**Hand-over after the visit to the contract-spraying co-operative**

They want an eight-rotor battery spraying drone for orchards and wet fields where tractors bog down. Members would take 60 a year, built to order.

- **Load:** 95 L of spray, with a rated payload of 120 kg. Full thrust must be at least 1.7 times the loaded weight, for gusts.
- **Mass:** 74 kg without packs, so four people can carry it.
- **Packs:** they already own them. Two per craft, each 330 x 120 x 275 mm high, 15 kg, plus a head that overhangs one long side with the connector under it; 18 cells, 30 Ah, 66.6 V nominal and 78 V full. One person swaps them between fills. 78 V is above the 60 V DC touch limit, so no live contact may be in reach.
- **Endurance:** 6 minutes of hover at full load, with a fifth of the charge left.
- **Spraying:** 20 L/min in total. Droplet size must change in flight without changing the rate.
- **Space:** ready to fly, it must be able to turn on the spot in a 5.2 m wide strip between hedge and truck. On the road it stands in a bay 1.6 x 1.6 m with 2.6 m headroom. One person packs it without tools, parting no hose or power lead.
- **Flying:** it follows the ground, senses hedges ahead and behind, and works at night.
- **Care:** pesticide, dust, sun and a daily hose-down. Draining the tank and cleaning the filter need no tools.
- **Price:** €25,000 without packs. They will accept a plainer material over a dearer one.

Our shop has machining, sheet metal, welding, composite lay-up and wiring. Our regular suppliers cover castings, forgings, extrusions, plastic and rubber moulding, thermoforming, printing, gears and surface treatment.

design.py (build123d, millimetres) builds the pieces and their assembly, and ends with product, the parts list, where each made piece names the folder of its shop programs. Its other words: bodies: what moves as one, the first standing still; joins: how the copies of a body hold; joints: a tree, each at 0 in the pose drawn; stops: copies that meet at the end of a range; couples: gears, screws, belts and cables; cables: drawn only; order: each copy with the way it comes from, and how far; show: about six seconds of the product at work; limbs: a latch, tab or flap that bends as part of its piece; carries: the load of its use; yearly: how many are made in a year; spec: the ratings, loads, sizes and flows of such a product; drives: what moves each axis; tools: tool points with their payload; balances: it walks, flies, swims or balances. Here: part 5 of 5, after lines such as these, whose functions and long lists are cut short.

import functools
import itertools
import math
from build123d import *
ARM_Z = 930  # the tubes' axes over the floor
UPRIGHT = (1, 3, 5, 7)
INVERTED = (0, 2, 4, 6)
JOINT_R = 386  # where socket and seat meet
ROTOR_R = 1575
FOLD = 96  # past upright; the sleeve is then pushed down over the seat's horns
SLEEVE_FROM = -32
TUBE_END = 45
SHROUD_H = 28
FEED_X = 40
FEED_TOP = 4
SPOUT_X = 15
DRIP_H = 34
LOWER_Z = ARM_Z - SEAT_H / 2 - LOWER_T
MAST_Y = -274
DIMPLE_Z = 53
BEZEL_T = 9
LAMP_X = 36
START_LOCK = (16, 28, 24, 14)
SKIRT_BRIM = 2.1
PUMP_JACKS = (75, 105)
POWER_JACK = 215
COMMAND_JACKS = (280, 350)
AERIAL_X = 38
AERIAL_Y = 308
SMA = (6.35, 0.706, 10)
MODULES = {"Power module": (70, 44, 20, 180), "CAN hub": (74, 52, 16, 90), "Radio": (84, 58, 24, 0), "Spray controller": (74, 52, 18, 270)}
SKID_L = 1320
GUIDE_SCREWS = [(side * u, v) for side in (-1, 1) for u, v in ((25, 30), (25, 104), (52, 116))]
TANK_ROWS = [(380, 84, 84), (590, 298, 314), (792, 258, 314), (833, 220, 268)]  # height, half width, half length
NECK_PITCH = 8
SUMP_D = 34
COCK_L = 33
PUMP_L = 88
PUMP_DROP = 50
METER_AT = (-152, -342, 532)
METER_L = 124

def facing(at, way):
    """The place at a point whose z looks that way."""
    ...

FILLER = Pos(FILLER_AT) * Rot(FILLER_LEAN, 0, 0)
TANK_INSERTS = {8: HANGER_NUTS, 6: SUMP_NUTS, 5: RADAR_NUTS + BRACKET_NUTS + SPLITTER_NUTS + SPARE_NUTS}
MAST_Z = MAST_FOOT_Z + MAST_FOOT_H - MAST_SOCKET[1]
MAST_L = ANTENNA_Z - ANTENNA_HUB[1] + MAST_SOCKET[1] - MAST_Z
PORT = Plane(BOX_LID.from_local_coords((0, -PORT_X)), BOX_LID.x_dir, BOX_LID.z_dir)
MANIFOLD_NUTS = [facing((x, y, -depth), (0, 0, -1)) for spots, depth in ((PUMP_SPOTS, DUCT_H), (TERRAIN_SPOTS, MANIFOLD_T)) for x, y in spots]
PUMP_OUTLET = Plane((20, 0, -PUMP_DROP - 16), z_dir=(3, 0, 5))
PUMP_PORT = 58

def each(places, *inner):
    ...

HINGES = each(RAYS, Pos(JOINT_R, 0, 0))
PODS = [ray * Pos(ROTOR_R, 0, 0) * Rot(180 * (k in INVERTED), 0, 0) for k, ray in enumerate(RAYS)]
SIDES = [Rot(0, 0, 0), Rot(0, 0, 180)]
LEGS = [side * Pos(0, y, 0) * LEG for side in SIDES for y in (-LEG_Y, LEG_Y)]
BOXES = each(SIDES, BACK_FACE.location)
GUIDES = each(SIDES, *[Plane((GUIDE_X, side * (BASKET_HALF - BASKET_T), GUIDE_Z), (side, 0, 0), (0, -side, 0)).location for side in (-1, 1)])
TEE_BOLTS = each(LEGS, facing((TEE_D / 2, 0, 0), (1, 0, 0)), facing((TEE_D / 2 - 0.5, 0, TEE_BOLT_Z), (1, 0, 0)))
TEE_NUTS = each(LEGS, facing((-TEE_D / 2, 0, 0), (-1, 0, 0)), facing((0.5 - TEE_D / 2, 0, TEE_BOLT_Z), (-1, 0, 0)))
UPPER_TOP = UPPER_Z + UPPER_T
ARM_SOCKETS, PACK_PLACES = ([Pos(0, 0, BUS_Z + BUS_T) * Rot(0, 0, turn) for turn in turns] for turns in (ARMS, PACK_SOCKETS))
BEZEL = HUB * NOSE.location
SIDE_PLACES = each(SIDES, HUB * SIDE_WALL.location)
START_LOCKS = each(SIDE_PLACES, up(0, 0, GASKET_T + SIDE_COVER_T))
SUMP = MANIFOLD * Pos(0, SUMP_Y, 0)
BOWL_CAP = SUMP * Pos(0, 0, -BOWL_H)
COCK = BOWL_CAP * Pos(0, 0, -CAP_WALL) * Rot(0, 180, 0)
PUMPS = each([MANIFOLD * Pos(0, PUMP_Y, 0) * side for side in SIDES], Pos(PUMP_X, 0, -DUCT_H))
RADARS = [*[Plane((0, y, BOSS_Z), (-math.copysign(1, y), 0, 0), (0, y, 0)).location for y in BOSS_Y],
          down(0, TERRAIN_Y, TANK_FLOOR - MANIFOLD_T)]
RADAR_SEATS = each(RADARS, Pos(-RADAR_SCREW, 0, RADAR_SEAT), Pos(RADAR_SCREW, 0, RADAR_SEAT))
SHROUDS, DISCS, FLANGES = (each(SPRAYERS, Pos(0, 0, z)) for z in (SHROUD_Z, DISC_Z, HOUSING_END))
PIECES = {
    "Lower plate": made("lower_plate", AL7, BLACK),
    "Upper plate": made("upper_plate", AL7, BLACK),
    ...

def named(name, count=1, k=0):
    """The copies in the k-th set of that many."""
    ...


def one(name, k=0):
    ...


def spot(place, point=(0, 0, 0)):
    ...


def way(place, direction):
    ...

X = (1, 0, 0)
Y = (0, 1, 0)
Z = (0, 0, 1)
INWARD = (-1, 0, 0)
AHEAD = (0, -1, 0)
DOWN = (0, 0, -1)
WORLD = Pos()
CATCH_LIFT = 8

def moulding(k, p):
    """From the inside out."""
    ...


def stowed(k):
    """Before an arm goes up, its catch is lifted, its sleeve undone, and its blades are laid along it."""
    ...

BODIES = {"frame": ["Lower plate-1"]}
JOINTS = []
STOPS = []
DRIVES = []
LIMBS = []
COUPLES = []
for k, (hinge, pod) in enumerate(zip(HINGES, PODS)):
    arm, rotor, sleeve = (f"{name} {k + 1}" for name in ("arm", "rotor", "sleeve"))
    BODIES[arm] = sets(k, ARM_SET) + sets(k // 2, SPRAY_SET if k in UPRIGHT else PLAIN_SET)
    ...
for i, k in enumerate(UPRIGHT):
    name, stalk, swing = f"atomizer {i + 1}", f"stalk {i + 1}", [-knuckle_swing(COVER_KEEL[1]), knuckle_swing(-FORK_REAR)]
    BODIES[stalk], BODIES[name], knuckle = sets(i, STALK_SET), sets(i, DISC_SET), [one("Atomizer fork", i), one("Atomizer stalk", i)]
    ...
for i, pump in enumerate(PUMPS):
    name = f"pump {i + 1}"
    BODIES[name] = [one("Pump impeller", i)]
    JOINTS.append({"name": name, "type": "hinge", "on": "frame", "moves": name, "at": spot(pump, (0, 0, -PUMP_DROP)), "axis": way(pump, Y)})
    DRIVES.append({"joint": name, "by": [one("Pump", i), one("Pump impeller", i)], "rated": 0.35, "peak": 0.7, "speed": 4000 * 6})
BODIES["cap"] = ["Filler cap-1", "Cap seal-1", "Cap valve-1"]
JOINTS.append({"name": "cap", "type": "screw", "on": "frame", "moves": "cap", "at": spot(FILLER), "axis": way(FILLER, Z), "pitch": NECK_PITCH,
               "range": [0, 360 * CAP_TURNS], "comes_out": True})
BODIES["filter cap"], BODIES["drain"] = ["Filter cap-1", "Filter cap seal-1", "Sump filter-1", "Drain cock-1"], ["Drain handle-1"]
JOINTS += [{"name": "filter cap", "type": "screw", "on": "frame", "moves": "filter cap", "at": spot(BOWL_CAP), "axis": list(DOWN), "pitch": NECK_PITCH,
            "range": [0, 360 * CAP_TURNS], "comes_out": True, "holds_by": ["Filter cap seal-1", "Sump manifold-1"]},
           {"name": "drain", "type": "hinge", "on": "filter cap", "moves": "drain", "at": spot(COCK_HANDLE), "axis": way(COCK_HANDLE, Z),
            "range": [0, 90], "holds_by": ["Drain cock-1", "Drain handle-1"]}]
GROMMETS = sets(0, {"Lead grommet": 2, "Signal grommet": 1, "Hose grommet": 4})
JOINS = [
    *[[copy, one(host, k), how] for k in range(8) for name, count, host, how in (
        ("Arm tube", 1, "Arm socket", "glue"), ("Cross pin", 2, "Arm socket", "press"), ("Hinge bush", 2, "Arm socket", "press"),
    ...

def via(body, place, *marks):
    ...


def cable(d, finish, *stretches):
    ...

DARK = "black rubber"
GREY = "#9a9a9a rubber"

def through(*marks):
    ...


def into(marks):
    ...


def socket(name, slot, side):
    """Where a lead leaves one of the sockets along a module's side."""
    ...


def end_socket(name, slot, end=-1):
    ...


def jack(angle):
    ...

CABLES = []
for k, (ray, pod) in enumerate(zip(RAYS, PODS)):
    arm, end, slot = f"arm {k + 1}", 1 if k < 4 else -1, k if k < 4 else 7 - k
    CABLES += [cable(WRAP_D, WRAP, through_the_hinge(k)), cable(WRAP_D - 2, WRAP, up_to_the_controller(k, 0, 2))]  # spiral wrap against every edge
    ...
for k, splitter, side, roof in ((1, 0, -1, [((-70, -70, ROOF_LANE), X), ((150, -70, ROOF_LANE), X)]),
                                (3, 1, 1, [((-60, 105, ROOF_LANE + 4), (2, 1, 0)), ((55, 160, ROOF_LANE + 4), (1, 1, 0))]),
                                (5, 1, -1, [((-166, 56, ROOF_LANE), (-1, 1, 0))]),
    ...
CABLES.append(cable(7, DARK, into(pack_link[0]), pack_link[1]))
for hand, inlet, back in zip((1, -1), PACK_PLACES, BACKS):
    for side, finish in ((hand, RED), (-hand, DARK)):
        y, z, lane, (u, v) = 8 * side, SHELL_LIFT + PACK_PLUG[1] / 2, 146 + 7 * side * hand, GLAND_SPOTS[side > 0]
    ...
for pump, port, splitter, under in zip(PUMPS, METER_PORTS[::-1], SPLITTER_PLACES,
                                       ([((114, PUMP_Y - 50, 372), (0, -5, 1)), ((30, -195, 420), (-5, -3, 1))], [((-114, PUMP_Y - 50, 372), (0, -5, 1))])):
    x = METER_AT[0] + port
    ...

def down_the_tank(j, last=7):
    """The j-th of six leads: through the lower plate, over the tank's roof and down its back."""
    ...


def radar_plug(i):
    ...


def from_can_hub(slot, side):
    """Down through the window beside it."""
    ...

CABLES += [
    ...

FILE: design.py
    cable(4, GREY, from_can_hub(3, 1), down_the_tank(4),
          through(((128, 140, 422), (1, -3, -1)), ((136, -100, 418), AHEAD), ((20, -280, 508), (-3, -2, 1)),
                  ((METER_AT[0] + METER_L / 2, METER_AT[1], METER_AT[2] - 13), INWARD))),
    cable(4, GREY, from_can_hub(2, 1), down_the_tank(5),
          through(((134, 144, 424), (1, -3, -1)), ((142, -104, 422), AHEAD), ((10, -385, 498), (-1, -4, 0))), radar_plug(0)),
    *[cable(4, DARK, jack(angle), through(((side * 3, 70, 946), Y), ((side * 4, 145, 946), Y)), down_the_tank(j),
            through(((side * 60 + 20, 190, 380), (-1, -1, -3))), via("frame", pump, ((14, side * PUMP_L / 2, -PUMP_DROP - 8), (0, -side, 0))))
      for side, angle, j, pump in zip((1, -1), PUMP_JACKS, (3, 2), PUMPS)],
    cable(4, DARK, jack(POWER_JACK), through(((-44, -30, 958), (-1, 0, 2)), ((-76, -26, 974), (-2, 1, 0))), into(end_socket("Power module", 1))),
    *[cable(4, GREY, jack(angle), through(((x, -54, 970), (0, -2, 1))), into(end_socket("Spray controller", slot)))
      for angle, x, slot in zip(COMMAND_JACKS, (-8, 20), (0, 2))],
    *[cable(4, DARK, socket("Flight controller", slot, 1), through(((side * 44, 56, 995), (side, 0, 0)), ((side * 76, 36, 990), (side, -2, -1))),
            into(end_socket(name, port))) for name, slot, side, port in (("Power module", 0, -1, 0), ("Radio", 3, 1, 2))],
    *[cable(4, DARK, socket("CAN hub", 0, -side), through(((side * 76, 76, 972), (side, -1, 0))), into(socket(name, 0, side)))
      for name, side in (("Power module", -1), ("Radio", 1))],
    cable(4, GREY, socket("Flight controller", 2, 1), into(end_socket("CAN hub", 1))),
    cable(4, GREY, socket("Flight controller", 2, -1), into(end_socket("Spray controller", 1))),
    *[cable(3, DARK, socket("Flight controller", slot, -1),
            through(((hand * 44, -56, 995), (hand, 0, 0)), ((hand * 146, -50, 993), (hand, 0, 0)), ((hand * 192, -46, 964), DOWN),
                    ((hand * 250, -24, 934), (hand * 5, 1, 0))), via("frame", lock, ((0, 0, -START_LOCK[1]), Z)))
      for hand, slot, lock in zip((1, -1), (3, 0), START_LOCKS)],
    cable(3, GREY, socket("Flight controller", 1, -1),
          through(((-20, -140, 996), AHEAD), ((-28, -254, UPPER_TOP + 2), AHEAD), ((-11, MAST_Y, UPPER_TOP + 2), X), ((0, MAST_Y, ARM_Z + DIMPLE_Z - 3), Z),
                  ((0, MAST_Y, MAST_Z + MAST_L), Z))),
    cable(3, GREY, via("frame", BEZEL, ((0, 0, BEZEL_T - 28.5), DOWN)),
          through(((14, -262, 942), (1, 2, 0)), ((52, -200, 962), (1, 2, 1)), ((100, -100, 972), (1, 3, 0))), into(socket("Radio", 0, -1))),
    *[cable(3, DARK, via("frame", BEZEL, ((side * LAMP_X, 0, BEZEL_T - 24.5), DOWN)), through(((side * 42, -200, 960), (0, 2, 1))),
            into(socket("Spray controller", 3, side))) for side in (-1, 1)],
    *[cable(3, DARK, through(((side * AERIAL_X, side * AERIAL_Y, LOWER_Z - SKIRT_BRIM + SMA[2]), Z), ((34 + side * 12, side * 272, 914), (1, -side, 0)),
                             ((90, side * 196, 952), (2, -side, 0)), ((172, side * 72, 960), (0, -3 * side, 1))), into(socket("Radio", 3, side)))
      for side in (-1, 1)]]  # the aerials' coaxial leads


# ======== Order of assembly

def put(copies, place=WORLD, direction=Z, travel=60):
    return {"put": [copies] if isinstance(copies, str) else copies, "from": way(place, direction), "travel": travel}


def first(*copies):
    return {"put": list(copies)}


def built(name, steps, place=WORLD, direction=Z, travel=60):
    return [{"group": name, "steps": steps}, put(f"@{name}", place, direction, travel)]


def one_by_one(name, places, direction=Z, travel=60, start=0):
    return [put(one(name, start + i), place, direction, travel) for i, place in enumerate(places)]


GEAR_STEPS = [
    first(*named("Leg hoop", 2)), put(named("Cross brace", 2), WORLD, DOWN, 100), *one_by_one("Skid tee", LEGS, DOWN),
    put(named("Skid", 2), WORLD, AHEAD, SKID_L),
    *one_by_one("Tee bolt", TEE_BOLTS), *one_by_one("Tee nut", TEE_NUTS, Z, 15),
    *one_by_one("Foot", each(SIDES, facing((0, 0, 0), AHEAD), facing((0, 0, 0), Y)), Z, 80), put(named("Tee pad", 4), WORLD, DOWN, 20)]
TANK_STEPS = [
    first("Tank-1"), put(named("Hanger insert", 4)), put(named("Sump insert", 4), WORLD, DOWN), *one_by_one("Tank insert", TANK_INSERTS[5]),
    put(named("Tank hanger", 4) + named("Hose splitter", 2)), put(named("Hanger screw", 4) + named("Splitter screw", 2)),
    *built("sump", [first("Sump manifold-1"), put(named("Manifold insert", len(MANIFOLD_NUTS)), WORLD, DOWN, 20), put("Sump gasket-1")], WORLD, DOWN),
    put(named("Manifold washer", 4), WORLD, DOWN, 70), put(named("Manifold screw", 4), WORLD, DOWN, 90), put(named("Pump seal", 2), WORLD, DOWN),
    *[put([one("Pump", i), one("Pump impeller", i)], WORLD, DOWN) for i in range(2)], put(named("Pump washer", 4), WORLD, DOWN, 90),
    put(named("Pump screw", 4), WORLD, DOWN, 100),
    {"group": "filter cap", "steps": [first("Filter cap-1"), put(["Filter cap seal-1", "Sump filter-1"]),
                                      put(["Drain cock-1", "Drain handle-1"], WORLD, DOWN)]},
    {**put("@filter cap", WORLD, DOWN, 80), "lead": NECK_PITCH, "at": spot(BOWL_CAP)},
    *built("meter", [first("Flowmeter-1"), put("Meter bracket-1", WORLD, Y), put(named("Meter screw", 2), WORLD, Y)], WORLD, AHEAD),
    put(named("Bracket screw", 2), WORLD, AHEAD),
    put("Radar-1", RADARS[0]), put("Radar-2", RADARS[1]), put("Radar-3", RADARS[2], AHEAD, 100), *one_by_one("Radar screw", RADAR_SEATS[:4]),
    put(named("Terrain radar screw", 2), WORLD, DOWN),
    put("Filler strainer-1", FILLER, Z, 90), {"group": "cap", "steps": [first("Filler cap-1"), put(["Cap seal-1", "Cap valve-1"], FILLER, DOWN)]},
    {**put("@cap", FILLER), "lead": NECK_PITCH, "at": spot(FILLER)}]
HUB_STEPS = [
    *built("lower deck", [first("Lower plate-1"),
                          put(named("Hinge seat", 8) + named("Hub post", 8) + named("Board standoff", 7) + named("Tie saddle", 8)),
                          put(GROMMETS + named("Tie saddle screw", 8)), put(named("Seat dowel", 16), WORLD, DOWN),
                          put(named("Lower hub screw", 40) + named("Standoff screw", 7), WORLD, DOWN),
                          put("Skirt-1", WORLD, DOWN), put(named("Skirt washer", 8), WORLD, DOWN),
                          put(named("Skirt screw", 8) + named("Radio aerial", 2), WORLD, DOWN), put(named("Aerial nut", 2))]),
    put(named("Leg screw", 8), WORLD, Z, 80),
    *built("board", [first("Distribution board-1"), put(["Plus busbar-1", "Minus busbar-1"]), put(named("Arm outlet", 8) + named("Pack inlet", 2)),
                     {"put": ["Busbar potting-1"], "in_place": "poured"}], WORLD, Z, 80),
    put(named("Board screw", 7), WORLD, Z, 80), *one_by_one("Pack plug", PACK_PLACES, X, 20)]


def arm_steps(k):
    hinge, pod, i = HINGES[k], PODS[k], k // 2
    mine = lambda name, count=1: named(name, count, k)
    bearing = lambda j: [one("Bearing outer ring", 2 * k + j), one("Bearing inner ring", 2 * k + j)]
    steps = [
        *built(f"boom {k + 1}", [first(*mine("Arm socket")), put(one("Hinge bush", 2 * k), hinge, AHEAD, 20),
                                 put(one("Hinge bush", 2 * k + 1), hinge, Y, 20), put(mine("Sleeve ring"), hinge, X, 70),
                                 put(mine("Arm tube"), hinge, X, 90), put(one("Cross pin", 2 * k), hinge, AHEAD, 20),
                                 put(one("Cross pin", 2 * k + 1), hinge, Y, 20)], hinge, X, 80),
        put(mine("Hinge pin"), hinge, Y, 85), put(mine("Pin clip"), hinge, Z, 20),
        put(mine("Lock sleeve"), hinge, X, ROTOR_R - JOINT_R + TUBE_END - SLEEVE_FROM + 10),
        put(mine("Sleeve catch"), hinge, Y, 20), put(mine("Catch screw"), hinge, Y, 20), put(mine("Motor saddle", 2), pod), put(mine("Pod pin", 2), pod),
        *built(f"deck {k + 1}", [first(*mine("Motor plate")), put(mine("Motor controller"), pod), put(mine("Controller screw", 4), pod, DOWN)], pod),
        *built(f"motor {k + 1}", [
            first(*mine("Stator carrier")), put(mine("Stator dowel"), pod), put(mine("Stator") + mine("Winding"), pod),
            # The bearings are pressed on by their inner rings, and slide into the carrier; the bell is pressed on with the shaft's end on an anvil
            *built(f"spindle {k + 1}", [first(*mine("Motor shaft")), put(bearing(1), pod, DOWN), put(mine("Shaft spacer") + mine("Bearing spring"), pod, DOWN),
                                        put(mine("Bearing spacer"), pod, DOWN), put(bearing(0), pod, DOWN), put(mine("Shaft circlip"), pod, DOWN, 20)],
                   pod, Z, 70),
            put(mine("Bore circlip"), pod), *built(f"bell {k + 1}", [first(*mine("Rotor bell")), put(mine("Magnet ring"), pod, DOWN)], pod, Z, 70)], pod),
        put(mine("Motor strap", 2), pod, DOWN), put(mine("Motor screw", 4), pod, DOWN, 70), put(mine("Motor plug"), pod, DOWN, 80),
        put(mine("Arm plug"), hinge, X, 20), {"put": mine("Cable tie"), "in_place": "tied"}]
    if k in INVERTED:
        return steps + [put(one("Pod cover", i), pod, DOWN, 110), put(named("Cover washer", 2, i), pod, DOWN),
                        put(named("Cover screw", 2, i), pod, DOWN)]
    return steps + [
        put(one("Spray pod cover", i), pod, DOWN, 110), put(one("Atomizer fork", i), pod, DOWN), put(named("Fork washer", 2, i), pod, DOWN),
        put(named("Fork screw", 2, i), pod, DOWN),
        *built(f"head {i + 1}", [first(one("Atomizer flange", i)), put([one("Atomizer motor", i), one("Atomizer rotor", i)]),
                                 put(named("Atomizer motor screw", 4, i), pod, DOWN), put(one("Atomizer stalk", i)),
                                 *built(f"shroud {i + 1}", [first(one("Atomizer shroud", i)), put([one("Anti-drip valve", i), one("Shroud seal", i)])], pod, DOWN),
                                 put(named("Shroud screw", 3, i), pod, DOWN), put(one("Knuckle friction washer", 2 * i), pod, AHEAD),
                                 put(one("Knuckle friction washer", 2 * i + 1), pod, Y),
                                 *[put(one(name, i), pod, DOWN) for name in ("Atomizer disc", "Disc washer", "Disc screw")]], pod, DOWN),
        put(one("Knuckle bolt", i), pod, AHEAD, 70), put(one("Knuckle washer", i), pod, Y),
        put(one("Knuckle knob", i), pod, Y)]


def propeller_steps(k):
    pod, washers = PODS[k], named("Blade washer", 4, k)
    blades = [step for bush, core, skin in (moulding(k, 0), moulding(k, 1))
              for step in built(f"moulding round {bush}", [first(bush), put(core, pod, Z, 20), put(skin, pod, Z, 20)], pod, Z, 30)]
    return [put(one("Blade hub", k), pod), put(named("Blade hub screw", 4, k) + [one("Shaft screw", k)], pod), put(washers[::2], pod), *blades,
            put(washers[1::2], pod), put(named("Wave washer", 2, k), pod),
            put(one("Blade strap", k), pod), put(named("Blade bolt", 2, k), pod)]


TOP_STEPS = [
    *built("upper deck", [first("Upper plate-1"), put(named("Rubber mount", 4)), put(named("Mount screw", 4), WORLD, DOWN)]),
    put(named("Seat dowel", 16, 1)), put(named("Upper hub screw", 40)),
    *built("pilot", [first("Controller shelf-1"), put("Flight controller-1"), put(named("Flight controller screw", 2)),
                     put(named("Flight controller nut", 2), WORLD, DOWN)]), put(named("Shelf screw", 4)),
    put([one(name) for name in MODULES]), put(named("Module screw", 8)), put(named("Canopy spacer", 8)), put(named("Canopy gasket", 8)),
    *built("canopy", [first("Canopy-1"), put("Lamp bezel-1", BEZEL), put(named("Bezel screw", 2), BEZEL, DOWN),
                      *[put(named("Side nut", 3, i), side, DOWN, 10) for i, side in enumerate(SIDE_PLACES)],
                      put(named("Lamp", 2) + ["Camera-1"], BEZEL), put("Mast foot-1"), put(named("Mast washer", 3), WORLD, DOWN, 90),
                      put(named("Mast screw", 3), WORLD, DOWN, 100), put("Mast-1"), put(["Antenna-1", "Antenna radome-1"]),
                      put(named("Mast set screw", 2), WORLD, AHEAD)], WORLD, Z, 160),
    put(named("Canopy washer", 8), WORLD, Z, 80), put(named("Canopy screw", 8), WORLD, Z, 80),
    # The side covers follow the canopy: their start locks reach in under the upper plate
    *[step for i, side in enumerate(SIDE_PLACES)
      for step in (put(one("Side gasket", i), side), put(named("Side spacer", 3, i), side),
                   *built(f"side {i + 1}", [first(one("Side cover", i)), put(one("Start lock", i), side), put(one("Start lock nut", i), side, DOWN)], side),
                   put(named("Side screw", 3, i), side))]]


def tray_steps(i):
    box = BOXES[i]
    count = len(GUIDE_SCREWS)
    guides = [step for j in (2 * i, 2 * i + 1)
              for step in (*built(f"guide {j + 1}", [first(one("Pack guide", j)), put(named("Guide insert", count, j), GUIDES[j], DOWN)], GUIDES[j]),
                           put(named("Guide screw", count, j), GUIDES[j], DOWN))]
    return [put(named("Tray saddle", 4, i), box), put(named("Tray strap", 4, i), box, DOWN, 20),
            *built(f"tray {i + 1}", [first(one("Tray back", i)), put(named("Lead gland", 3, i), box, DOWN), put(named("Gland nut", 3, i), box),
                                     put([one("Box gasket", i), *named("Box spacer", 4, i)], box),
                                     put(one("Connector box", i), box), put(named("Box washer", 4, i), box), put(named("Box screw", 4, i), box),
                                     put(named("Box nut", 4, i), box, DOWN),
                                     put([one("Pack port", i), *named("Pack contacts", 2, i)], box * PORT.location),
                                     put(one("Tray basket", i), box, Z, 120), put(named("Basket screw", 6, i), box),
                                     put(named("Basket nut", 6, i), box, DOWN), *guides], box),
            put(named("Tray clamp screw", 8, i), box)]


ORDER = [*GEAR_STEPS, {"group": "tank", "steps": TANK_STEPS}, {"put": ["@tank"], "path": [[0, 0, -20], [0, -760, 0]]}, put(named("Leg saddle", 4)),
         *HUB_STEPS,
         *[step for k in range(8) for step in arm_steps(k)], *TOP_STEPS, *tray_steps(0), *tray_steps(1),
         *[step for k in range(8) for step in propeller_steps(k)]]

SPRAYING = {**{f"rotor {k + 1}": 1080 if k in UPRIGHT else -1080 for k in range(8)}, **{f"atomizer {i + 1}": -2160 for i in range(4)}, "pump 1": 1440,
            "pump 2": 1440}

# N, N, kg
THRUST = 550
PACK_WEIGHT = 150
PAYLOAD = 120

product = {
    "name": "Eight-rotor spraying drone, 95 litres",
    "yearly": 60,
    "pieces": PIECES,
    "bodies": BODIES,
    "joins": JOINS,
    "joints": JOINTS,
    "stops": STOPS,
    "couples": COUPLES,
    "limbs": LIMBS,
    "drives": DRIVES,
    "tools": [{"on": "Tank-1", "at": [0, 0, TANK_ROWS[1][0]], "payload_kg": PAYLOAD}],
    "balances": True,
    "cables": CABLES,
    "order": ORDER,
    "show": [{"light": True, "seconds": 0.3}, {"move": SPRAYING, "seconds": 3, "steady": True},
             {"move": {f"catch {k + 1}": CATCH_LIFT for k in range(8)}, "seconds": 0.2},
             {"move": {name: value for k in range(8) for name, value in stowed(k).items()}, "seconds": 0.8},
             {"move": {f"fold {k + 1}": FOLD for k in range(8)}, "seconds": 1.4}, {"move": {f"lock {k + 1}.turn": 0 for k in range(8)}, "seconds": 0.5}],
    "carries": [{"on": ["Tank-1"], "newtons": round(9.81 * PAYLOAD)}, *[{"on": named("Pack guide", 2, i), "newtons": PACK_WEIGHT} for i in range(2)]],
    "spec": {"grams": 74000, "volts": 78,
             "loads": [{"on": one("Blade hub", k), "newtons": THRUST, "way": list(Z)} for k in (0, 1)],
             "flows": [*[{"of": "water", "bar": 0.1, "in": spot(SUMP, (0, 0, SUMP_D)),
                          "out": spot(pump * PUMP_OUTLET.location, (0, 0, PUMP_PORT - 2))} for pump in PUMPS],
                       {"of": "water", "bar": 0.1, "in": spot(SUMP, (0, 0, SUMP_D)), "out": spot(COCK, (0, 0, COCK_L - 2)), "open": {"drain": 90},
                        "shut": {"drain": 0}},
                       {"of": "water", "bar": 0.5, "in": spot(SHROUDS[0], (FEED_X, 0, FEED_TOP + DRIP_H - 2)),
                        "out": spot(SHROUDS[0], (SPOUT_X, 0, 4 - SHROUD_H))}]},
}
